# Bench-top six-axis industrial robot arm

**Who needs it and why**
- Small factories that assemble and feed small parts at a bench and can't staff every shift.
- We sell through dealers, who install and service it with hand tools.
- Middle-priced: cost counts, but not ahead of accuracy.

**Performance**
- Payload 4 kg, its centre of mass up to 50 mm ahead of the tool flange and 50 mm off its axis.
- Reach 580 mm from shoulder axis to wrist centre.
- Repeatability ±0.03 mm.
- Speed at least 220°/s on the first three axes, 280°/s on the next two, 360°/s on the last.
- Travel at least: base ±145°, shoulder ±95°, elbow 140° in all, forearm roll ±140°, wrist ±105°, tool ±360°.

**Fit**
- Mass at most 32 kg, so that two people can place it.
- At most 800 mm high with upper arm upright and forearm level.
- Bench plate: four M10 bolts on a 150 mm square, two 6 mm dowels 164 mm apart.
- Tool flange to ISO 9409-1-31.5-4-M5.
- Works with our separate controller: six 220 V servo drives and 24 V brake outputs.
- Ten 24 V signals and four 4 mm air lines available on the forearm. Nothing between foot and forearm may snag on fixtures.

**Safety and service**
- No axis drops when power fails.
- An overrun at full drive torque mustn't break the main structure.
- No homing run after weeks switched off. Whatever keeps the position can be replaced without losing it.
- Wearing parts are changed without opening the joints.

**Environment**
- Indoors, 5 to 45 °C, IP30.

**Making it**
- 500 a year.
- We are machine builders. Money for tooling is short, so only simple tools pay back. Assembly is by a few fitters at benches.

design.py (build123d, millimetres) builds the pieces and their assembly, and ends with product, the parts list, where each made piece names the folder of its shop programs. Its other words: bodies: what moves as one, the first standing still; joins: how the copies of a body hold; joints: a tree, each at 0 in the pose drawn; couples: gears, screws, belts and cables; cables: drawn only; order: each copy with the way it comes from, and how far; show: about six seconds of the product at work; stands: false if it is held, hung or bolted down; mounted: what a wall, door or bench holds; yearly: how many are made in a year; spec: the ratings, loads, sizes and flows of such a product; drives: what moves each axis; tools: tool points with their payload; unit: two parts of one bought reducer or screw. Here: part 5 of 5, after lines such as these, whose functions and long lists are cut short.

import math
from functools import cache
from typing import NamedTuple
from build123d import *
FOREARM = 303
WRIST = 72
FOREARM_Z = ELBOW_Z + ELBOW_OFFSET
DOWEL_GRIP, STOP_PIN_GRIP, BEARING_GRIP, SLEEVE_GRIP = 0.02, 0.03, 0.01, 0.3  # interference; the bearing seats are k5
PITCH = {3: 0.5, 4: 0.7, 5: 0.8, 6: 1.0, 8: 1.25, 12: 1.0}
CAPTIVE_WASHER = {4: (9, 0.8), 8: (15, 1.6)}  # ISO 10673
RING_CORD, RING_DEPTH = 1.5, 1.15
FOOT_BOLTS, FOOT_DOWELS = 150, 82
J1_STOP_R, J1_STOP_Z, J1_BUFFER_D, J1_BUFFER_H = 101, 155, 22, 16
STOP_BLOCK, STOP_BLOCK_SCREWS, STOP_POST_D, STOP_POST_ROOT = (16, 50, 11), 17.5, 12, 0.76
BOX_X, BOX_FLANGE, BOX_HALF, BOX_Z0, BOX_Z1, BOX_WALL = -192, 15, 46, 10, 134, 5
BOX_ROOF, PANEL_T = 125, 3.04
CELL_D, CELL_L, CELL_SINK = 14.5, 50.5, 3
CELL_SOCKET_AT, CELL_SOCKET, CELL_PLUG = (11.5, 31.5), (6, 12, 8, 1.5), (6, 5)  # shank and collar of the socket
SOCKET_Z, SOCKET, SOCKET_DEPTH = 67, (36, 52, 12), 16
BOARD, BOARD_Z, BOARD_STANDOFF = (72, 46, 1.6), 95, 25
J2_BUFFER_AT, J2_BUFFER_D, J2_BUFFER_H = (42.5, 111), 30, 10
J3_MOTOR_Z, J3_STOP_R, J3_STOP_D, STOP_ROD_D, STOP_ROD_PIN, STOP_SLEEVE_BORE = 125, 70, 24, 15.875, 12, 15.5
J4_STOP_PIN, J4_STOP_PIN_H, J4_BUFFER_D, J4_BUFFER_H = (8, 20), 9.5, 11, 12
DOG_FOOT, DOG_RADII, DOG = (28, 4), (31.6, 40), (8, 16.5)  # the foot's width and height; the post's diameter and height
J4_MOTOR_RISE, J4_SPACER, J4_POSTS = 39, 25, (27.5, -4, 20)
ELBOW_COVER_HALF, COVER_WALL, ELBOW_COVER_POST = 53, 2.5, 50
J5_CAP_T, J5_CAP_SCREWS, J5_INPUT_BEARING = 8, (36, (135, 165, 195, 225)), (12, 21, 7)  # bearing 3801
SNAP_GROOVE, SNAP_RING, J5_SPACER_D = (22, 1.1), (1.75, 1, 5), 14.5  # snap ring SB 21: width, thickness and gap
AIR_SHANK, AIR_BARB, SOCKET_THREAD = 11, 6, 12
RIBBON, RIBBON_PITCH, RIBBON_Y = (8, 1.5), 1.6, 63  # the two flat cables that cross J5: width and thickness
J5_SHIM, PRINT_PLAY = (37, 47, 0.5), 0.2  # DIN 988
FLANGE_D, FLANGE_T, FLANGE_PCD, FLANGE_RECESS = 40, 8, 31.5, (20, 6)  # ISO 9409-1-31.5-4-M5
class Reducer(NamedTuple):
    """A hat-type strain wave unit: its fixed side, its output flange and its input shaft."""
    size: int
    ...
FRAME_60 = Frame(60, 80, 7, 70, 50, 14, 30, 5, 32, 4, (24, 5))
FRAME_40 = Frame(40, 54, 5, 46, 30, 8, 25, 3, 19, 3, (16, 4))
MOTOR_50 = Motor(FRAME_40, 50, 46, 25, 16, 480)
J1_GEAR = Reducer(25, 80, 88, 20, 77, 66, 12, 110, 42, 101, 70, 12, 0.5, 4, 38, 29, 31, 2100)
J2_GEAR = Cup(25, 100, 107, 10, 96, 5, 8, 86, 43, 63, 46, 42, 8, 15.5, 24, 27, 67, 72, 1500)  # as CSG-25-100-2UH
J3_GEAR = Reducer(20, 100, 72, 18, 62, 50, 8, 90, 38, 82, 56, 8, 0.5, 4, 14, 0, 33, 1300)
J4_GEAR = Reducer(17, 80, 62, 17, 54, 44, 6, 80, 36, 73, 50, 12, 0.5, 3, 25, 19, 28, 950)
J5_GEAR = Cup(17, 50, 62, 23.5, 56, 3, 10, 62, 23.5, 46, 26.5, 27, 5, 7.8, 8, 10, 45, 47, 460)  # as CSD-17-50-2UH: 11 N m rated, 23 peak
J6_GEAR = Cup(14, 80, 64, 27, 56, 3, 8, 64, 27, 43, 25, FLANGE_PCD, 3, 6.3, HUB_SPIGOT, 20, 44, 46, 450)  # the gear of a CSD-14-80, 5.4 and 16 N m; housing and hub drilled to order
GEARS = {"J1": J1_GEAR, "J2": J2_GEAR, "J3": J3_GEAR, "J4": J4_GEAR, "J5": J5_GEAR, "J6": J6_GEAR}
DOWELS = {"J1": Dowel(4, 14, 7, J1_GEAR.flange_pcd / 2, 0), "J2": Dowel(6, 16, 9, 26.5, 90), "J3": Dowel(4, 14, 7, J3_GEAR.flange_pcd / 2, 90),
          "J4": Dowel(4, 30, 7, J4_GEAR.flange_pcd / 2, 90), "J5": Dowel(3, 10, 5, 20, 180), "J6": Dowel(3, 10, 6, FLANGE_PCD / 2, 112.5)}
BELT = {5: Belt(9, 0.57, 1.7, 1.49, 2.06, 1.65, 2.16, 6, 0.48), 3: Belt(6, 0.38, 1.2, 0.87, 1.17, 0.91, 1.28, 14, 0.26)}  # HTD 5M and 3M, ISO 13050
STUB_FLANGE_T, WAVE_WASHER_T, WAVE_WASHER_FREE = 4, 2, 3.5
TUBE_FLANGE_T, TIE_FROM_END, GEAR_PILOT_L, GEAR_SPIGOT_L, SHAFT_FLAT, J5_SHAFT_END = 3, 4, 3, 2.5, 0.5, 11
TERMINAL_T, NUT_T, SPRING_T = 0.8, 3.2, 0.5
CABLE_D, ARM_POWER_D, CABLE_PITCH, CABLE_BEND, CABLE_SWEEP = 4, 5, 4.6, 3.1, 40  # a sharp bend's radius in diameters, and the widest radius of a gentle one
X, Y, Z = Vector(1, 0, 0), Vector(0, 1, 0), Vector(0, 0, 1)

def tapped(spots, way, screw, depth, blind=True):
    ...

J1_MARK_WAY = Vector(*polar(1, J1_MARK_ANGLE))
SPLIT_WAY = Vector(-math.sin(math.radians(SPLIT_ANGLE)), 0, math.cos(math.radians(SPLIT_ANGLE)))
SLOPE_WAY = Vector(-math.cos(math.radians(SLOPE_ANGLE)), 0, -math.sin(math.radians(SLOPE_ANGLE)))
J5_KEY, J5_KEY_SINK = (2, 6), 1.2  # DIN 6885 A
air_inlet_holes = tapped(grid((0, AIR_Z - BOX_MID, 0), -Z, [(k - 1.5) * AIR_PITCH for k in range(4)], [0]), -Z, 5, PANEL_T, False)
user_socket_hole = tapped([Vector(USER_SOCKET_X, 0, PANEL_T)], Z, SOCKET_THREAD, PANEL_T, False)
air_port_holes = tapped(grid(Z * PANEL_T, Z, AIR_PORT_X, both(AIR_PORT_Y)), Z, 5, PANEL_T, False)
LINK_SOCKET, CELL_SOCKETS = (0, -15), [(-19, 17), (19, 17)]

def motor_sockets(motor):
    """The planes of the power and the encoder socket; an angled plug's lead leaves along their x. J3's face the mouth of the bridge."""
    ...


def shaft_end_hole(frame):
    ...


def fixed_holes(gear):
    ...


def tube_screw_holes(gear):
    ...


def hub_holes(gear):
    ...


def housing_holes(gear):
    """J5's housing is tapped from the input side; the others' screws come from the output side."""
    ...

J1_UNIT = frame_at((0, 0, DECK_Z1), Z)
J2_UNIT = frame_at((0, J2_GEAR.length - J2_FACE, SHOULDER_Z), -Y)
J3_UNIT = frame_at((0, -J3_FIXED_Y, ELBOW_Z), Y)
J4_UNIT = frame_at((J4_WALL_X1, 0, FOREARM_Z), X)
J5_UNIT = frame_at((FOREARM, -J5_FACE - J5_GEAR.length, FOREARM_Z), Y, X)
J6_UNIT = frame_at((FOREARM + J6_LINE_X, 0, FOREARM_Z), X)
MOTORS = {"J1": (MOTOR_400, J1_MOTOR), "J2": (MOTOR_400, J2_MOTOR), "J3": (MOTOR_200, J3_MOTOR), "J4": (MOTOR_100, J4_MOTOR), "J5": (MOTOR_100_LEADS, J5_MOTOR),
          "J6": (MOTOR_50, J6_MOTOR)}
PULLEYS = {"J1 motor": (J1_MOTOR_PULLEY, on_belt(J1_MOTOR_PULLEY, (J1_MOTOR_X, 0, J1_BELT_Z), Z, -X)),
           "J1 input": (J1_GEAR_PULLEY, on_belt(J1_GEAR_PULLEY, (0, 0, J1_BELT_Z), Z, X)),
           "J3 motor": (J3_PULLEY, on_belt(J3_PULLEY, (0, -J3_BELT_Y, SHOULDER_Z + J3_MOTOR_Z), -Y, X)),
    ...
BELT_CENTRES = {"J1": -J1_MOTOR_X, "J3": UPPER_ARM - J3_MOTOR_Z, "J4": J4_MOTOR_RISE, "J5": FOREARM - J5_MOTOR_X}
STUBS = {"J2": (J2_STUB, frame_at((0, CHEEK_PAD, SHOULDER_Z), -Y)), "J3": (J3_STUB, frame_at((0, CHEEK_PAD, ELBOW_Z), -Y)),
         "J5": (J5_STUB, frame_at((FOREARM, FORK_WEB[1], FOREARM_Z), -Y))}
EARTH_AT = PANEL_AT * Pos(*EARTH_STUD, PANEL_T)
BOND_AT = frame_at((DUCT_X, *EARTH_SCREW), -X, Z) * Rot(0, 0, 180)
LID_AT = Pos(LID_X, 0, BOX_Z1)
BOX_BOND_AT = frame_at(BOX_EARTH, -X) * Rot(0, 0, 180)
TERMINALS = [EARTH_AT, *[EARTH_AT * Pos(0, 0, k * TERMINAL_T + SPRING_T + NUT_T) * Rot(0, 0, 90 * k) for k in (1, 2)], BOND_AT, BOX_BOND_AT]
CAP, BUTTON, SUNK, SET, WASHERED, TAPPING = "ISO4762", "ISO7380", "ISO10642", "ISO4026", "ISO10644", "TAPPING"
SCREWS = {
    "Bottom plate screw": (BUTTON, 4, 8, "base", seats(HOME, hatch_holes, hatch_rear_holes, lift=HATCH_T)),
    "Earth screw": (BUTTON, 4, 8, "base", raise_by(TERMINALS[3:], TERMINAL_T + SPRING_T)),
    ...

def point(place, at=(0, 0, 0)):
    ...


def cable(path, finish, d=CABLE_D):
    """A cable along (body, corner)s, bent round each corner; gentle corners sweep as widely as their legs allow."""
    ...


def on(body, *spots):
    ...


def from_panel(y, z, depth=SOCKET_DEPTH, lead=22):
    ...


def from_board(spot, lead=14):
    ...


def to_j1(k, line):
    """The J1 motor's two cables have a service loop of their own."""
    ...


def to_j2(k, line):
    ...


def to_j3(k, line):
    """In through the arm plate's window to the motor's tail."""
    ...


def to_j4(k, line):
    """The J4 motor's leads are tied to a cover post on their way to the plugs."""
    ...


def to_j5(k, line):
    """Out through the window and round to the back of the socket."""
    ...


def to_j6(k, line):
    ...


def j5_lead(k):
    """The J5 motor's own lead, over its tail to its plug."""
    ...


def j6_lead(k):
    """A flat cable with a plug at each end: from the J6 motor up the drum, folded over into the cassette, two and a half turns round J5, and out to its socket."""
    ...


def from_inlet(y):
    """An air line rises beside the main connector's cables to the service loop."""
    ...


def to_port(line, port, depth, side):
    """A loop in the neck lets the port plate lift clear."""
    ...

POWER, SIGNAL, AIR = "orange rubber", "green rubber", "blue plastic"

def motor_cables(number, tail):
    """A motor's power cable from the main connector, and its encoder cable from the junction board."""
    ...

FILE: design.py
def cell_leads(side, socket, pole, colour):
    """From a cell's near end along its side to its plug; and from the socket under the roof, in a service loop down the wall, to its pin on the board."""
    x, y, end, low = side * (CELL_SOCKET_AT[0] + 0.9 + 0.7 * pole), CELL_SOCKET_AT[1], -CELL_L / 2, 2.5 - pole
    beside = (side * (14.3 + 0.7 * pole), 9.5 - 0.5 * pole)
    own = [(side * 9, end, low), (side * 9, end - 5, low), (beside[0], end - 5, beside[1]), (beside[0], 21, beside[1]), (x, y, 11.2), (x, y, CELL_SOCKET[3] + CELL_PLUG[1])]
    wall, turn = BOX_HALF - BOX_WALL - 2.5 + side * 0.8, -78 + 0.7 * side * pole
    fixed = [(x, y, -CELL_SOCKET[1]), (x, y, -CELL_SOCKET[1] - 4), (x, wall, -32), (x, wall, turn), (side * (3 - 0.7 * pole), wall, turn), (side * (3 - 0.7 * pole), wall, -32)]
    return [cable(on("base", *[point(LID_AT, spot) for spot in own]), colour, 1.2),
            cable(on("base", *[point(LID_AT, spot) for spot in fixed]) + from_board((socket[0] + side * pole, socket[1]), 9)[::-1], colour, 1.2)]


def strap(first, last, *between):
    """An earth lead from one ring terminal to another."""
    return cable(on("base", *[point(first, (0, -9, h)) for h in (TERMINAL_T, 10)], *between, *[point(last, (0, -9, h)) for h in (10, TERMINAL_T)]), "green plastic", 2)


CABLES = [
    *motor_cables(1, to_j1),
    *motor_cables(2, to_j2), *motor_cables(3, to_j3), *motor_cables(4, to_j4), *motor_cables(5, to_j5), *motor_cables(6, to_j6),
    *[cable(lead(k), colour, d) for lead, d in ((j5_lead, CABLE_D), (j6_lead, RIBBON[1])) for k, colour in enumerate((POWER, SIGNAL))],
    cable(from_panel(5, 50) + to_port("user", user_socket_hole.spots[0], 11, -1), "grey rubber"),
    *[cable(from_inlet(inlet.X) + to_port(f"air {k}", port, AIR_SHANK + AIR_BARB, math.copysign(1, port.Y)), AIR)
      for k, (inlet, port) in enumerate(zip(air_inlet_holes.spots, air_port_holes.spots), 1)],
    *[cable(from_panel(y, 50, lead=33) + from_board((y, LINK_SOCKET[1]), 33 + SOCKET_DEPTH - BOARD_STANDOFF - BOARD[2] - 6)[::-1], SIGNAL) for y in (-11, -6.5)],
    *[lead for side, socket in zip((-1, 1), CELL_SOCKETS) for pole, colour in ((-1, "red plastic"), (1, "black plastic")) for lead in cell_leads(side, socket, pole, colour)],
    cable(from_panel(-11, 62, lead=8) + on("base", point(EARTH_AT, (0, -9, SOCKET_DEPTH - PANEL_T + 8)), point(EARTH_AT, (0, -9, TERMINAL_T))), "green plastic", 2),
    strap(TERMINALS[1], BOND_AT, (-172, -29, 36), (-172, -24, 19), (-172, 26, 19), (-148, 26, 19), (-148, -20, 19), (-132, -20, 19)),
    strap(TERMINALS[2], BOX_BOND_AT, (-163, -38, 62), (-163, -38, 110), (-143, -38, 110), (-143, -38, 56), (-164, -36, 56)),
]


# ---------------------------------------------------------------- the product

WHITE_PAINT, WHITE_PLASTIC = "#e9e9e9 paint", "#ececec plastic"


def made(name, material, finish):
    return {name: {"folder": name.lower().replace(" ", "_"), "material": material, "finish": finish}}


def threads(*patterns):
    return [{"male": False, "d": holes.d, "pitch": PITCH[holes.d], "from": tuple(spot), "to": tuple(spot - holes.way * holes.depth)} for holes in patterns for spot in holes.spots]


def stud(d, length):
    return [{"male": True, "d": d, "pitch": PITCH[d], "from": [0, 0, 0], "to": [0, 0, -length]}]


def bought(name, material, finish, grams=None, **more):
    return {"bought": name, "material": material, "finish": finish, **({"grams": round(grams)} if grams else {}), **more}


def servo(axis):
    motor = MOTORS[axis][0]
    torque = {400: 1.27, 200: 0.64, 100: 0.32, 50: 0.16}[motor.watts]
    name = f"AC servo motor {motor.watts} W 220 V 3000 rpm, {motor.frame.side} mm frame, with 24 V brake {max(torque, 0.32)} N m and 17-bit absolute encoder"
    name += ", flying leads" if motor.leads else ""
    kind, amps, grams = ("flat cable", 3, 1) if motor is MOTOR_50 else ("servo", 10, 5)
    plugs = {f"{axis} power plug": bought(f"keyed angled {kind} power plug, 6 poles, 250 V {amps} A", "PBT-GF30", "orange plastic", grams),
             f"{axis} encoder plug": bought(f"keyed angled {kind} encoder plug, narrow shell, 6 poles, 50 V 1 A", "PBT-GF30", "green plastic", grams)}
    return {f"{axis} motor stator": bought(name, "steel", "black paint", 0.5 * motor.grams),
            f"{axis} motor rotor": bought(name, "steel", "steel", 0.22 * motor.grams, threads=threads(shaft_end_hole(motor.frame))),
            f"{axis} brake": bought(name, "steel", "dark grey paint", 0.22 * motor.grams),
            f"{axis} encoder": bought(name, "PBT-GF30", "black plastic", 0.06 * motor.grams),
            **({} if motor.leads else plugs)}


def strain_wave(axis, gear):
    hat = isinstance(gear, Reducer)
    kind = ("hollow hat" if gear.bore else "input-shaft hat") if hat else "cup" if gear is J2_GEAR else "flat cup"
    seals = "an output lip seal and shielded input bearings" if gear is J4_GEAR else "lip seals"
    name = f"strain wave reducer size {gear.size}, {gear.ratio}:1, {kind} unit with crossed roller bearing and {seals}"
    finish, shares = "chrome" if gear is J6_GEAR else "steel", (0.39, 0.41, 0.2) if hat else (0.65, 0.24, 0.11)
    return {f"{axis} circular spline": bought(name, "steel", finish, shares[0] * gear.grams, threads=threads(fixed_holes(gear)) if hat else threads(housing_holes(gear)) if gear is J5_GEAR else []),
            f"{axis} flexspline": bought(name, "steel", finish, shares[1] * gear.grams, threads=threads(*tube_screw_holes(gear)) if hat else threads(hub_holes(gear))),
            f"{axis} wave generator": bought(name, "steel", "blackened steel", shares[2] * gear.grams)}


def support_bearing(axis, number, grams):
    bore, outside, width = STUBS[axis][0].bearing
    name = f"sealed ball bearing {number}-2RS, {bore} x {outside} x {width}"
    return {f"{axis} bearing inner ring": bought(name, "steel", "steel", 0.35 * grams), f"{axis} bearing outer ring": bought(name, "steel", "steel", 0.65 * grams),
            f"{axis} wave washer": bought(f"wave spring washer for a {outside} mm bearing, {WAVE_WASHER_FREE} high free, {WAVE_WASHER_T} fitted", "spring steel", "blackened steel", outside / 16)}


def toothed_belt(axis):
    pulley = PULLEYS[f"{axis} motor"][0]
    return bought(f"toothed belt HTD {2 * BELT_CENTRES[axis] + pulley.pitch * pulley.teeth}-{pulley.pitch}M-{BELT[pulley.pitch].width}, glass cord", "rubber", "black rubber")


def spacer(length):
    return bought(f"hexagon spacer M4 x {length}, male and female", "steel", "zinc steel", threads=stud(4, 7) + threads(tapped([Z * length], Z, 4, 10)))


def screw_entry(standard, size, length):
    if standard != WASHERED:
        return {"bought": f"{standard} {'' if standard == TAPPING else 'M'}{size}x{length}"}
    washer_d, washer_t = CAPTIVE_WASHER[size]
    return bought(f"socket cap screw M{size}x{length} with captive washer {washer_d} x {washer_t}, ISO 10644", "steel", "blackened steel", threads=stud(size, length - washer_t))


def stop_pin(d, length):
    return bought(f"hardened dowel pin {d} x {length}, ISO 8734, 60 HRC", "bearing steel 100Cr6", "steel")


O_RINGS = {"J1 deck": J1_GEAR.fixed_pilot + 2, "J1 output": J1_GEAR.flange_pilot + 2, "J2 adapter": J2_GEAR.ring, "J2 output": J2_GEAR.hub_ring, "J3 cheek": J3_GEAR.fixed_pilot + 2,
           "J3 output": J3_GEAR.flange_pilot + 2, "J4 wall": J4_GEAR.fixed_pilot + 2, "J4 output": J4_GEAR.flange_pilot + 2, "J5 input": J5_GEAR.ring, "J5 output": J5_GEAR.hub_ring,
           "J6 adapter": J6_GEAR.ring, "J6 output": J6_GEAR.hub_ring}
MADE = [
    ("aluminium A356", WHITE_PAINT, ["Pedestal", "Connector box", "Turret", "Upper arm", "Upper arm plate", "Elbow housing", "Forearm"]),
    ("ABS", WHITE_PLASTIC, ["Arm cover", "Elbow cover", "Forearm cover"]),
    ("ABS", "#b9bcc0 plastic", ["Battery lid"]),
    ("ABS", "dark grey plastic", ["Wrist tail cap"]),
    ("PA6", "black plastic", ["J2 harness guide"]),
    ("aluminium 5052-H32", WHITE_PAINT, ["Bottom plate", "Connector plate", "Port plate"]),
    ("aluminium 6061-T6", "aluminium", ["Wrist housing", "J2 motor adapter", "J6 motor adapter", "J1 motor plate", "J3 motor plate", "J4 motor plate", "J5 motor plate", "J1 motor pulley", "J1 input pulley",
                                        "J3 pulley", "J4 input pulley", "Wrist pulley", "J1 cable tube", "J4 cable tube", "J5 input housing"]),
    ("aluminium 7075-T6", "aluminium", ["J2 hollow stub", "J3 hollow stub", "J5 hollow stub", "J5 pulley shaft"]),
    ("stainless steel 303", "stainless steel", ["Tool flange"]),
    ("steel C45", "zinc steel", ["J1 stop lug", "J4 stop dog"]),
    ("alloy steel 42CrMo4", "zinc steel", ["J3 stop rod"]),
    ("steel DC01", "zinc steel", ["J3 stop pad", "Cable bracket", "Socket bracket", "Elbow bracket"]),
    ("aluminium 5052-H32", "dark grey paint", ["Zero mark"]),
    ("foam", "black foam", ["Battery pad"]),
    ("FR4", "green plastic", ["Junction board"]),
    ("mild steel S235", "zinc steel", ["J1 stop block"]),
    ("acetal (POM)", "white plastic", ["J1 tube bush", "J4 tube bush", "J5 cassette lid"]),
    ("PA12", "black plastic", ["J5 cable drum", "J5 cable cassette"]),
]
PIECES = {
    **{name: entry for material, finish, names in MADE for piece in names for name, entry in made(piece, material, finish).items()},
    **{name: entry for axis, gear in GEARS.items() for name, entry in {**servo(axis), **strain_wave(axis, gear)}.items()},
    **support_bearing("J2", 6818, 280), **support_bearing("J3", 6808, 33), **support_bearing("J5", 6807, 29),
    **{f"J5 input bearing {ring_name} ring": bought("sealed double-row ball bearing 3801-2RS, {} x {} x {}".format(*J5_INPUT_BEARING), "steel", "steel", grams) for ring_name, grams in (("inner", 3), ("outer", 5))},
    **{f"{axis} belt": toothed_belt(axis) for axis in BELT_CENTRES},
    **{f"{name} O-ring": {"bought": f"ORING {bore}x{RING_CORD}"} for name, bore in O_RINGS.items()},
    **{f"{axis} shaft seal": bought(f"radial lip seal {frame.shaft} x {frame.seal[0]} x {frame.seal[1]}, NBR", "rubber NBR", "black rubber") for axis, frame in (("J2", FRAME_60), ("J6", FRAME_40))},
    **{name: screw_entry(*screw[:3]) for name, screw in SCREWS.items()},
    **{f"{axis} dowel": {"bought": f"ISO2338 {dowel.d}x{dowel.length}"} for axis, dowel in DOWELS.items()},
    **{f"{name} {half}": bought(f"keyed latching wire {half}, 6 poles, {rating}", "PA6", "black plastic", 2)
       for name, rating in (("Power", "3 mm pitch, 600 V 5 A"), ("Encoder", "2 mm pitch, 50 V 2 A")) for half in ("socket", "plug")},
    "Battery socket": bought("keyed latching miniature panel socket, 2 poles, 50 V 1 A, M6 shank", "PA6", "black plastic", 1, threads=stud(*CELL_SOCKET[:2])),
    "Battery plug": bought("keyed latching miniature plug, 2 poles, 50 V 1 A", "PA6", "black plastic", 1),
    "Main connector": bought("rectangular panel connector, 66 contacts, 250 V 10 A, metal shell", "zinc", "#8b8d84 paint", 110),
    "User socket": bought("M12 panel socket, 12 contacts, 30 V 1.5 A, M12 x 1 shank", "brass", "nickel", 14, threads=stud(SOCKET_THREAD, 8)),
    "Air fitting": bought("bulkhead adapter, M5 port to barb for 4 mm tube, M5 shank", "brass", "nickel", 4, threads=stud(5, AIR_SHANK) + threads(tapped([Z * 6], Z, 5, 5))),
    "Encoder battery": bought("lithium cell ER14505 3.6 V 2.4 Ah, not rechargeable, in an insulating sleeve, with leads", "steel", "blue plastic", 19),
    "J1 buffer": bought(f"slit urethane buffer sleeve {STOP_POST_D - SLEEVE_GRIP} x {J1_BUFFER_D} x {J1_BUFFER_H}", "TPU", "#d9832b plastic"),
    "J2 buffer": bought(f"urethane buffer {J2_BUFFER_D} x {J2_BUFFER_H} with M5 stud", "TPU", "#dedede plastic", 14, threads=stud(5, 6)),
    "J4 buffer": bought(f"slit urethane buffer sleeve {DOG[0] - SLEEVE_GRIP} x {J4_BUFFER_D} x {J4_BUFFER_H}", "TPU", "#d9832b plastic"),
    "J4 stop pin": stop_pin(*J4_STOP_PIN),
    "J3 buffer sleeve": bought(f"slit urethane buffer sleeve {STOP_SLEEVE_BORE} x {J3_STOP_D} x 100", "TPU", "#dedede plastic"),
    "J5 key": bought("parallel key {0} x {0} x {1}, DIN 6885 A".format(*J5_KEY), "steel", "steel"),
    "J5 snap ring": bought("snap ring for bores SB 21, {} x {}, without lugs".format(*SNAP_RING), "spring steel", "blackened steel", flexible=True),
    "J5 bearing spacer": bought(f"ground inner ring spacer {J5_INPUT_BEARING[0]} x {J5_SPACER_D} x {GEAR_SPIGOT_L}", "steel", "steel"),
    "J5 shim": bought("shim ring {} x {} x {}, DIN 988".format(*J5_SHIM), "steel", "steel"),
    "J4 motor spacer": spacer(J4_SPACER),
    "Cover post": spacer(ELBOW_COVER_POST),
    **{f"{name} tie": bought("cable tie 3 x 150", "PA6", "white plastic") for name in ("Harness", "Wrist cable", "J1 tube", "J2 guide", "J4 tube", "J4 lead", "J6 lead", "Elbow", "J5 drum")},
    "Earth terminal": bought("ring terminal M4", "copper", "tin"),
    "Earth stud": {"bought": "STUD M4x15"},
    "Earth washer": {"bought": "DIN137 M4"},
    "Earth nut": {"bought": "ISO4032 M4"},
    "Board standoff": {"bought": f"STANDOFF M3x{BOARD_STANDOFF}"},
    "Arm dowel": {"bought": "ISO2338 5x16"},
    "Wrist dowel": {"bought": "ISO2338 3x10"},
}


def numbers(name, first, last):
    return [f"{name}-{k}" for k in range(first, last + 1)]


def copies(*names):
    """Copies by name: one that is numbered, all of a kind of screw, or the only one."""
    return [copy for name in names for copy in ([name] if name[-1].isdigit() and "-" in name[-3:] else numbers(name, 1, len(SCREWS[name][4]) if name in SCREWS else 1))]


def plug_names(axis):
    return f"{axis} power plug", f"{axis} encoder plug"


def motor_case(axis):
    return copies(f"{axis} motor stator", f"{axis} brake", f"{axis} encoder")


def motor_unit(axis):
    return motor_case(axis) + copies(f"{axis} motor rotor")


def gear_unit(axis):
    return copies(f"{axis} circular spline", f"{axis} flexspline", f"{axis} wave generator")


def lead_connectors(half):
    return [f"{name} {half}-{k}" for k in (1, 2) for name in ("Power", "Encoder")]


BODIES = {
    "base": copies("Pedestal"),
    "turret": copies("Turret", "J1 flexspline", "J1 output O-ring", "J1 dowel", "J1 cable tube", "J1 tube bush", "J1 tube tie", "J1 stop lug", "Zero mark-2", "J2 circular spline", "J2 adapter O-ring", "J2 motor adapter",
                     "J2 shaft seal", *plug_names("J2"), "J2 harness guide", "J2 guide tie", "J2 bearing outer ring", "J2 wave washer") + motor_case("J2"),
    "upper arm": copies("Upper arm", "Upper arm plate", "Arm cover-1", "Arm cover-2", "Arm dowel-1", "Arm dowel-2", "J2 flexspline", "J2 output O-ring", "J2 dowel", "J2 buffer-1", "J2 buffer-2",
                        "J2 bearing inner ring", "J2 hollow stub", "J3 stop rod", "J3 buffer sleeve", "J3 circular spline", "J3 cheek O-ring", *plug_names("J3"), "J3 motor plate", "J3 belt", "J3 bearing inner ring",
                        "J3 hollow stub", "Cable bracket-2", "Cable bracket-3", "Harness tie-2", "Harness tie-3") + motor_case("J3"),
    "elbow": copies("Elbow housing", "Elbow cover", "Cover post-1", "Cover post-2", "J3 stop pad", "Zero mark-3", "J3 flexspline", "J3 output O-ring", "J3 dowel", "J3 bearing outer ring", "J3 wave washer",
                    "Elbow bracket", "Elbow tie", "J4 stop pin", "J4 lead tie", "J4 circular spline", "J4 wall O-ring", *plug_names("J4"), "J4 motor plate", "J4 belt") + motor_case("J4") + numbers("J4 motor spacer", 1, 4),
    "forearm": copies("Forearm", "Forearm cover-1", "Forearm cover-2", "Port plate", "User socket", "J4 flexspline", "J4 output O-ring", "J4 dowel", "J4 cable tube", "J4 tube tie", "J4 stop dog", "J4 buffer",
                      "J5 circular spline", "J5 input O-ring", "J5 input housing", "J5 input bearing outer ring", "J5 snap ring", "J5 motor plate", "J5 belt", "J5 bearing inner ring", "J5 hollow stub", "Cable bracket-4",
                      "J4 tube bush", "J5 cable cassette", "Wrist cable tie", "Socket bracket-1", "Socket bracket-2") + motor_case("J5") + lead_connectors("socket") + lead_connectors("plug") + numbers("Air fitting", 5, 8),
    "wrist": copies("Wrist housing", "Wrist tail cap", "Wrist dowel-1", "Wrist dowel-2", "J5 flexspline", "J5 output O-ring", "J5 dowel", "J5 bearing outer ring", "J5 wave washer", "J6 motor adapter",
                    "J6 shaft seal", "J6 circular spline", "J6 adapter O-ring", "J6 lead tie", *plug_names("J6"), "J5 shim", "J5 cable drum", "J5 drum tie", "J5 cassette lid") + motor_case("J6"),
    "flange": copies("Tool flange", "J6 flexspline", "J6 output O-ring", "J6 dowel"),
    "J1 input": copies("J1 wave generator", "J1 input pulley"), "J1 rotor": copies("J1 motor rotor", "J1 motor pulley"),
    "J2 rotor": copies("J2 motor rotor", "J2 wave generator"),
    "J3 input": copies("J3 wave generator", "J3 pulley-2"), "J3 rotor": copies("J3 motor rotor", "J3 pulley-1"),
    "J4 input": copies("J4 wave generator", "J4 input pulley"), "J4 rotor": copies("J4 motor rotor", "Wrist pulley-1"),
    "J5 input": copies("J5 wave generator", "J5 pulley shaft", "J5 key", "J5 bearing spacer", "J5 input bearing inner ring"), "J5 rotor": copies("J5 motor rotor", "Wrist pulley-2"),
    "J6 rotor": copies("J6 motor rotor", "J6 wave generator"),
}

# Axis: on, moves, a point on it, its way, range, speed, rated and peak torque (at most motor x ratio x 0.7, and the reducer's limit).
# The J4 unit has no lip seal on its input, and drags with 0.06 N m: (0.32 - 0.06) x 80 x 0.7 leaves 14 N m.
# The ranges are the controller's. Buffers stop J1 at 166, J2 at 111, J3 at -92 and 71, and J4 at 165 degrees; J5 and J6 have no stops.
AXES = {"J1": ("base", "turret", J1_UNIT, Z, (-165, 165), 250, 70, 178), "J2": ("turret", "upper arm", J2_UNIT, Y, (-110, 110), 250, 87, 204),
        "J3": ("upper arm", "elbow", J3_UNIT, Y, (-90, 70), 250, 45, 107), "J4": ("elbow", "forearm", J4_UNIT, X, (-160, 160), 320, 11, 33),
        "J5": ("forearm", "wrist", J5_UNIT, Y, (-120, 120), 320, 7, 23), "J6": ("wrist", "flange", J6_UNIT, X, (-400, 400), 420, 5, 16)}
BELTED = {"J1": ("J1 motor pulley-1", "J1 input pulley-1"), "J3": ("J3 pulley-1", "J3 pulley-2"), "J4": ("Wrist pulley-1", "J4 input pulley-1"), "J5": ("Wrist pulley-2", "J5 pulley shaft-1")}
POWER_SOCKETS = {"J1": "encoder", "J2": "encoder", "J3": "encoder", "J4": "motor stator", "J6": "brake"}


def hinge(name, carrier, moves, place, way, **more):
    return {"name": name, "type": "hinge", "on": carrier, "moves": moves, "at": tuple(place.position), "axis": tuple(way), **more}


def put(way, travel, *names):
    return {"put": copies(*names), "from": tuple(way), "travel": travel}


def screw_in(name, travel=60):
    """One step for each way that these screws come from."""
    steps = {}
    for copy, place in zip(copies(name), SCREWS[name][4]):
        steps.setdefault(tuple(round(v, 6) + 0.0 for v in Plane(place).z_dir), []).append(copy)
    return [{"put": names, "from": way, "travel": travel} for way, names in steps.items()]


def group(name, way, travel, *steps):
    return [{"group": name, "steps": list(steps)}, {"put": [f"@{name}"], "from": tuple(way), "travel": travel}]


def start(*names):
    return {"put": copies(*names)}


def plug_in(axis, travel=30):
    motor, place = MOTORS[axis]
    return put(Plane(place * Location(motor_sockets(motor)[0])).z_dir, travel, *plug_names(axis))


def from_above(names, back):
    """Lowered into the open elbow, then pushed home."""
    return {"put": names, "path": [[-back, 0, 0], [0, 0, 100]]}


def motor_steps(axis):
    """A motor with its plate and pulley is built on the bench."""
    shaft = Plane(MOTORS[axis][1]).z_dir
    return [start(f"{axis} motor plate"), put(-shaft, 60, *motor_unit(axis)), *screw_in(f"{axis} motor screw", 130), put(shaft, 40, BELTED[axis][0]), *screw_in(f"{axis} motor set screw")]


def belt_drive(axis, way, travel):
    return [*group(f"{axis} drive", way, travel, *motor_steps(axis)), *screw_in(f"{axis} plate screw", travel), {"put": copies(f"{axis} belt"), "in_place": "wound"}]


def press_bearing(axis):
    """On the bench: the stub's flange lies on the anvil, and a sleeve pushes the inner ring home against the shoulder."""
    return put(-Y, 30, f"{axis} bearing inner ring", f"{axis} bearing outer ring")


def direct_drive(axis, way):
    return [start(f"{axis} motor adapter"), put(-way, 30, f"{axis} shaft seal"), put(-way, 60, *motor_unit(axis)), *screw_in(f"{axis} motor screw", 130),
            put(way, 50, f"{axis} adapter O-ring"), put(way, 60, *gear_unit(axis)), *screw_in(f"{axis} shaft screw")]


def tie(*names):
    return {"put": copies(*names), "in_place": "tied"}


# The harness, which has no steps of its own, is threaded link by link before the ties that hold it
ORDER = [
    start("Pedestal"), put(Z, 60, "J1 stop block"), *screw_in("Stop block screw"), put(Z, 60, "J1 buffer"), put(J1_MARK_WAY, 60, "Zero mark-1"),
    *group("turret", Z, 100, start("Turret"), put(-Z, 40, "J1 stop lug", "J1 dowel"), *screw_in("Lug screw"), put(-Y, 60, "Zero mark-2"),
           *group("J1 gear", -Z, 80, start(*gear_unit("J1")), put(Z, 100, "J1 cable tube"), *screw_in("J1 tube screw"), put(-Z, 30, "J1 tube bush"), put(Z, 30, "J1 output O-ring"), put(-Z, 60, "J1 deck O-ring"),
                  put(-Z, 50, "J1 input pulley"), *screw_in("J1 input set screw")),
           *screw_in("J1 output screw", 90)),
    *screw_in("J1 deck screw", 180), put(-Z, 170, "J1 belt"),
    *group("J1 drive", -Z, 170, *motor_steps("J1"), plug_in("J1"), put(-Z, 130, "Cable bracket-1"), *screw_in("Base bracket screw", 130)), *screw_in("J1 plate screw", 170),
    tie("J1 tube tie", "Harness tie-1"),
    *group("J2 drive", -Y, 170, *direct_drive("J2", -Y), plug_in("J2"), put(-Y, 30, "J2 output O-ring")), *screw_in("J2 housing screw", 80),
    put(Y, 80, "J2 harness guide"), *screw_in("Guide screw"), put(Y, 120, "J2 wave washer"),
    *group("upper arm", -Y, 170, start("Upper arm"), put(Y, 60, "J2 dowel"), put(X, 40, "J2 buffer-1"), put(-X, 40, "J2 buffer-2")), *screw_in("J2 output screw"),
    *group("elbow", Y, 160, start("Elbow housing"), put(SLOPE_WAY, 40, "J3 stop pad"), *screw_in("Stop pad screw"), put(-Y, 60, "Zero mark-3", "J3 dowel"), put(Y, 120, "J3 wave washer"),
           put(-Y, 60, "J3 output O-ring"), put(-Y, 80, *gear_unit("J3")), *screw_in("J3 output screw", 80), put(-Y, 50, "J3 cheek O-ring"), put(-Y, 50, "J3 pulley-2"), *screw_in("J3 input set screw"),
           put(X, 70, "J4 stop pin")),
    *screw_in("J3 cheek screw"),
    *belt_drive("J3", -Y, 140),
    *group("stop rod", Y, 140, start("J3 stop rod"), put(Y, 130, "J3 buffer sleeve")), put(Y, 60, "Arm dowel-1", "Arm dowel-2"),
    *group("arm plate", Y, 80, start("Upper arm plate"), put(Y, 40, "J2 hollow stub", "J3 hollow stub"), press_bearing("J2"), press_bearing("J3")),
    *screw_in("Arm plate screw"), *screw_in("J2 stub screw"), *screw_in("J3 stub screw"), plug_in("J3", 70),
    put(Y, 50, "Cable bracket-2", "Cable bracket-3"), *screw_in("Arm bracket screw"), tie("J2 guide tie", "Harness tie-2", "Harness tie-3"),
    *group("forearm", X, 110, start("Forearm"), put(-X, 40, "J4 dowel"), *screw_in("Drain screw"),
           *group("J4 gear", -X, 60, start(*gear_unit("J4")), put(X, 100, "J4 cable tube"), *screw_in("J4 tube screw"), put(-X, 30, "J4 tube bush"), put(X, 40, "J4 output O-ring"), put(-X, 60, "J4 wall O-ring"),
                  put(-X, 50, "J4 input pulley"), *screw_in("J4 input set screw")),
           *screw_in("J4 output screw", 90), put(-X, 70, "J4 stop dog"), *screw_in("J4 dog screw", 90), put(-X, 70, "J4 buffer"),
           *group("wrist housing", X, 120, start("Wrist housing"), put(-X, 50, "Wrist tail cap"), *screw_in("Tail cap screw"), put(X, 30, "Wrist dowel-1", "Wrist dowel-2")),
           put(-Y, 60, "J5 dowel"),
           *group("J5 gear", -Y, 60, start("J5 input housing"), put(Y, 30, "J5 input bearing inner ring", "J5 input bearing outer ring"), put(Y, 30, "J5 snap ring"),
                  put(-Y, 40, "J5 pulley shaft"), put(Y, 30, "J5 bearing spacer"), put(X, 40, "J5 key"),
                  put(Y, 30, "J5 input O-ring"), put(Y, 50, *gear_unit("J5")), *screw_in("J5 reducer screw"), *screw_in("J5 shaft screw"), put(Y, 30, "J5 output O-ring")),
           *screw_in("J5 housing screw"), *[{"put": [copy], "path": [[0, 24, 0], [90, 0, 0]]} for copy in copies("J5 output screw")],
           *belt_drive("J5", -Y, 130),
           *group("J6 drive", X, 120, *direct_drive("J6", X), plug_in("J6"), tie("J6 lead tie")), *screw_in("J6 housing screw"), put(X, 30, "J6 output O-ring"),
           *group("tool flange", X, 30, start("Tool flange"), put(-X, 30, "J6 dowel")), *screw_in("Flange screw"),
           *[put(Y, 70, name) for name in ("J5 cable drum", "J5 shim", "J5 wave washer")], *group("J5 stub", Y, 60, start("J5 hollow stub"), press_bearing("J5")), *screw_in("J5 stub screw"),
           tie("J5 drum tie"), put(Y, 40, "J5 cable cassette"), *screw_in("Cassette screw"), put(Y, 30, "J5 cassette lid"), *screw_in("Cassette lid screw"),
           put(Y, 50, "Cable bracket-4", "Socket bracket-1", "Socket bracket-2"), *screw_in("Forearm bracket screw")),
    put(SPLIT_WAY, 90, "Elbow bracket"), *screw_in("Elbow bracket screw"), tie("Elbow tie"),
    from_above(copies("J4 wall screw"), 54), from_above(numbers("J4 motor spacer", 1, 4), 10), from_above(copies("J4 belt"), 26),
    {"group": "J4 drive", "steps": [*motor_steps("J4"), plug_in("J4")]}, from_above(["@J4 drive"], 20), from_above(copies("J4 plate screw"), 13),
    tie("J4 tube tie"), *group("port plate", Z, 40, start("Port plate"), put(Z, 40, "User socket", *numbers("Air fitting", 5, 8))), *screw_in("Port plate screw"),
    *[{"put": lead_connectors(half)[2 * k:2 * k + 2], "path": [[way * travel * side, 0, 0], [0, 40, 0]]} for half, way, travel in (("socket", 1, 8.5), ("plug", -1, 7)) for k, side in enumerate((1, -1))],
    tie("Wrist cable tie"),
    put(-X, 30, "Earth terminal-4"), put(-X, 30, "Earth washer-3"), put(-X, 60, "Earth screw-1"),
    *group("connector box", -X, 60, start("Connector box"), put(Z, 30, "Battery socket-1", "Battery socket-2"), *[put(-X, 60, copy) for copy in ("Earth terminal-5", "Earth washer-4", "Earth screw-2")]),
    *screw_in("Box screw", 110),
    *group("connector plate", -X, 60, start("Connector plate"), put(-X, 40, "Earth stud", *numbers("Board standoff", 1, 4)),
           *[put(X, 40, copy) for copy in ("Earth terminal-1", "Earth washer-1", "Earth nut-1", "Earth terminal-2", "Earth terminal-3", "Earth washer-2", "Earth nut-2")],
           put(-X, 40, "Main connector", *numbers("Air fitting", 1, 4)), *screw_in("Connector screw"), put(X, 30, "Junction board"), *screw_in("Board screw")),
    *screw_in("Connector plate screw"), put(Z, 40, "Encoder battery-1", "Encoder battery-2", "Battery plug-1", "Battery plug-2"),
    *group("battery lid", Z, 40, start("Battery lid"), put(-Z, 30, "Battery pad")), *screw_in("Lid screw"),
    put(-Z, 30, "Bottom plate"), *screw_in("Bottom plate screw"),
    put(-Y, 60, "Arm cover-1", "Forearm cover-1"), put(Y, 60, "Arm cover-2", "Forearm cover-2"), *screw_in("Arm cover screw", 30), *screw_in("Forearm cover screw", 30),
    put(SPLIT_WAY, 90, "Cover post-1", "Cover post-2"), tie("J4 lead tie"), put(SPLIT_WAY, 110, "Elbow cover"), *screw_in("Elbow cover screw"),
]

product = {
    "name": "Six-axis industrial robot arm, 4 kg, 580 mm",
    "yearly": 500,
    "pieces": PIECES,
    "bodies": {body: names + copies(*[name for name, screw in SCREWS.items() if screw[3] == body]) for body, names in BODIES.items()},
    "joins": [
        *[[f"{axis} power plug-1", f"{axis} {part}-1", "press"] for axis, part in POWER_SOCKETS.items()],
        *[[f"{axis} encoder plug-1", f"{axis} encoder-1", "press"] for axis in POWER_SOCKETS],
        *[[f"{name} plug-{k}", f"{name} socket-{k}", "press"] for name in ("Power", "Encoder", "Battery") for k in (1, 2)],
        *[[f"{name} socket-{k}", f"Socket bracket-{k}", "press"] for name in ("Power", "Encoder") for k in (1, 2)],
        *[[f"{axis} dowel-1", link, "press"] for axis, link in zip(DOWELS, copies("Turret", "Upper arm", "Elbow housing", "Forearm", "Wrist housing", "Tool flange"))],
        ["J5 input bearing inner ring-1", "J5 pulley shaft-1", "press"], ["J5 input bearing outer ring-1", "J5 input housing-1", "press"],
        ["J5 snap ring-1", "J5 input housing-1", "snap"], *[[f"{axis} tube bush-1", f"{axis} cable tube-1", "snap"] for axis in ("J1", "J4")],
        *[[f"{axis} bearing inner ring-1", f"{axis} hollow stub-1", "press"] for axis in STUBS],
        # a seal grips by its rubber rim, which is drawn at the bore's size
        *[[f"{axis} shaft seal-1", f"{axis} motor adapter-1", "press"] for axis in ("J2", "J6")],
        # self-clinching stud and standoffs: the ribbed heads that lock them in the sheet aren't drawn
        *[[copy, "Connector plate-1", "press"] for copy in ["Earth stud-1", *numbers("Board standoff", 1, 4)]],
        *[[f"Arm dowel-{k}", "Upper arm-1", "press"] for k in (1, 2)], *[[f"Wrist dowel-{k}", "Wrist housing-1", "press"] for k in (1, 2)],
        *[[f"Zero mark-{k}", link, "glue"] for k, link in enumerate(copies("Pedestal", "Turret", "Elbow housing"), 1)],
        *[[copy, f"Cable bracket-{k}", "linked"] for k, copy in enumerate([*numbers("Harness tie", 1, 3), "Wrist cable tie-1"], 1)],
        ["Battery pad-1", "Battery lid-1", "glue"], ["J3 buffer sleeve-1", "J3 stop rod-1", "press"],
        ["J1 buffer-1", "J1 stop block-1", "press"], ["J4 stop pin-1", "Elbow housing-1", "press"], ["J4 buffer-1", "J4 stop dog-1", "press"],
        ["J1 tube tie-1", "J1 cable tube-1", "tie"], ["J4 tube tie-1", "J4 cable tube-1", "tie"], ["J4 lead tie-1", "Cover post-2", "tie"],
        ["J2 guide tie-1", "J2 harness guide-1", "tie"], ["J6 lead tie-1", "J6 brake-1", "tie"], ["J5 drum tie-1", "J5 cable drum-1", "linked"], ["Elbow tie-1", "Elbow bracket-1", "linked"],
    ],
    "joints": [
        *[hinge(axis, carrier, moves, place, way, range=reach) for axis, (carrier, moves, place, way, reach, *_) in AXES.items()],
        *[hinge(f"{axis} input", AXES[axis][0], f"{axis} input", *AXES[axis][2:4]) for axis in BELTED],
        *[hinge(f"{axis} rotor", AXES[axis][0], f"{axis} rotor", place, AXES[axis][3]) for axis, (_, place) in MOTORS.items()],
    ],
    "couples": [
        *[{"follows": f"{axis} {'input' if axis in BELTED else 'rotor'}", "drive": axis, "ratio": -gear.ratio, "between": copies(f"{axis} wave generator", f"{axis} flexspline"), "unit": True} for axis, gear in GEARS.items()],
        *[{"follows": f"{axis} rotor", "drive": f"{axis} input", "between": list(pair), "belt": f"{axis} belt-1"} for axis, pair in BELTED.items()],
    ],
    "drives": [{"joint": axis, "by": copies(f"{axis} motor stator", f"{axis} motor rotor"), "rated": rated, "peak": peak, "speed": speed, "brake": True} for axis, (*_, speed, rated, peak) in AXES.items()],
    "tools": [{"on": "Tool flange-1", "at": [FOREARM + WRIST, 0, FOREARM_Z], "payload_kg": 4}],
    "cables": CABLES,
    "order": ORDER,
    "show": [
        {"move": {"J1": -55, "J2": 35, "J3": 15, "J5": 40}, "seconds": 1.2},
        {"move": {"J2": 55, "J3": 10, "J5": 25, "J6": 90}, "seconds": 0.7},
        {"move": {"J2": 15, "J3": -10, "J5": 85}, "seconds": 0.7},
        {"move": {"J1": 115, "J2": 25, "J3": -25, "J4": 90, "J5": 60, "J6": -180}, "seconds": 1.5},
        {"move": {"J2": 55, "J3": 10, "J4": 0, "J5": 25, "J6": 0}, "seconds": 0.9},
        {"move": {"J1": 0, "J2": 0, "J3": 0, "J5": 0}, "seconds": 1.3},
    ],
    "stands": False,
    "mounted": ["Pedestal-1"],
    "spec": {"grams": 28000, "volts": 220, "watts": 250, "ip": 30, "celsius": [5, 45],
             "mates": [["Tool flange-1", f"PCD {FLANGE_PCD}"], ["Pedestal-1", f"holes {FOOT_BOLTS}"]]},
}
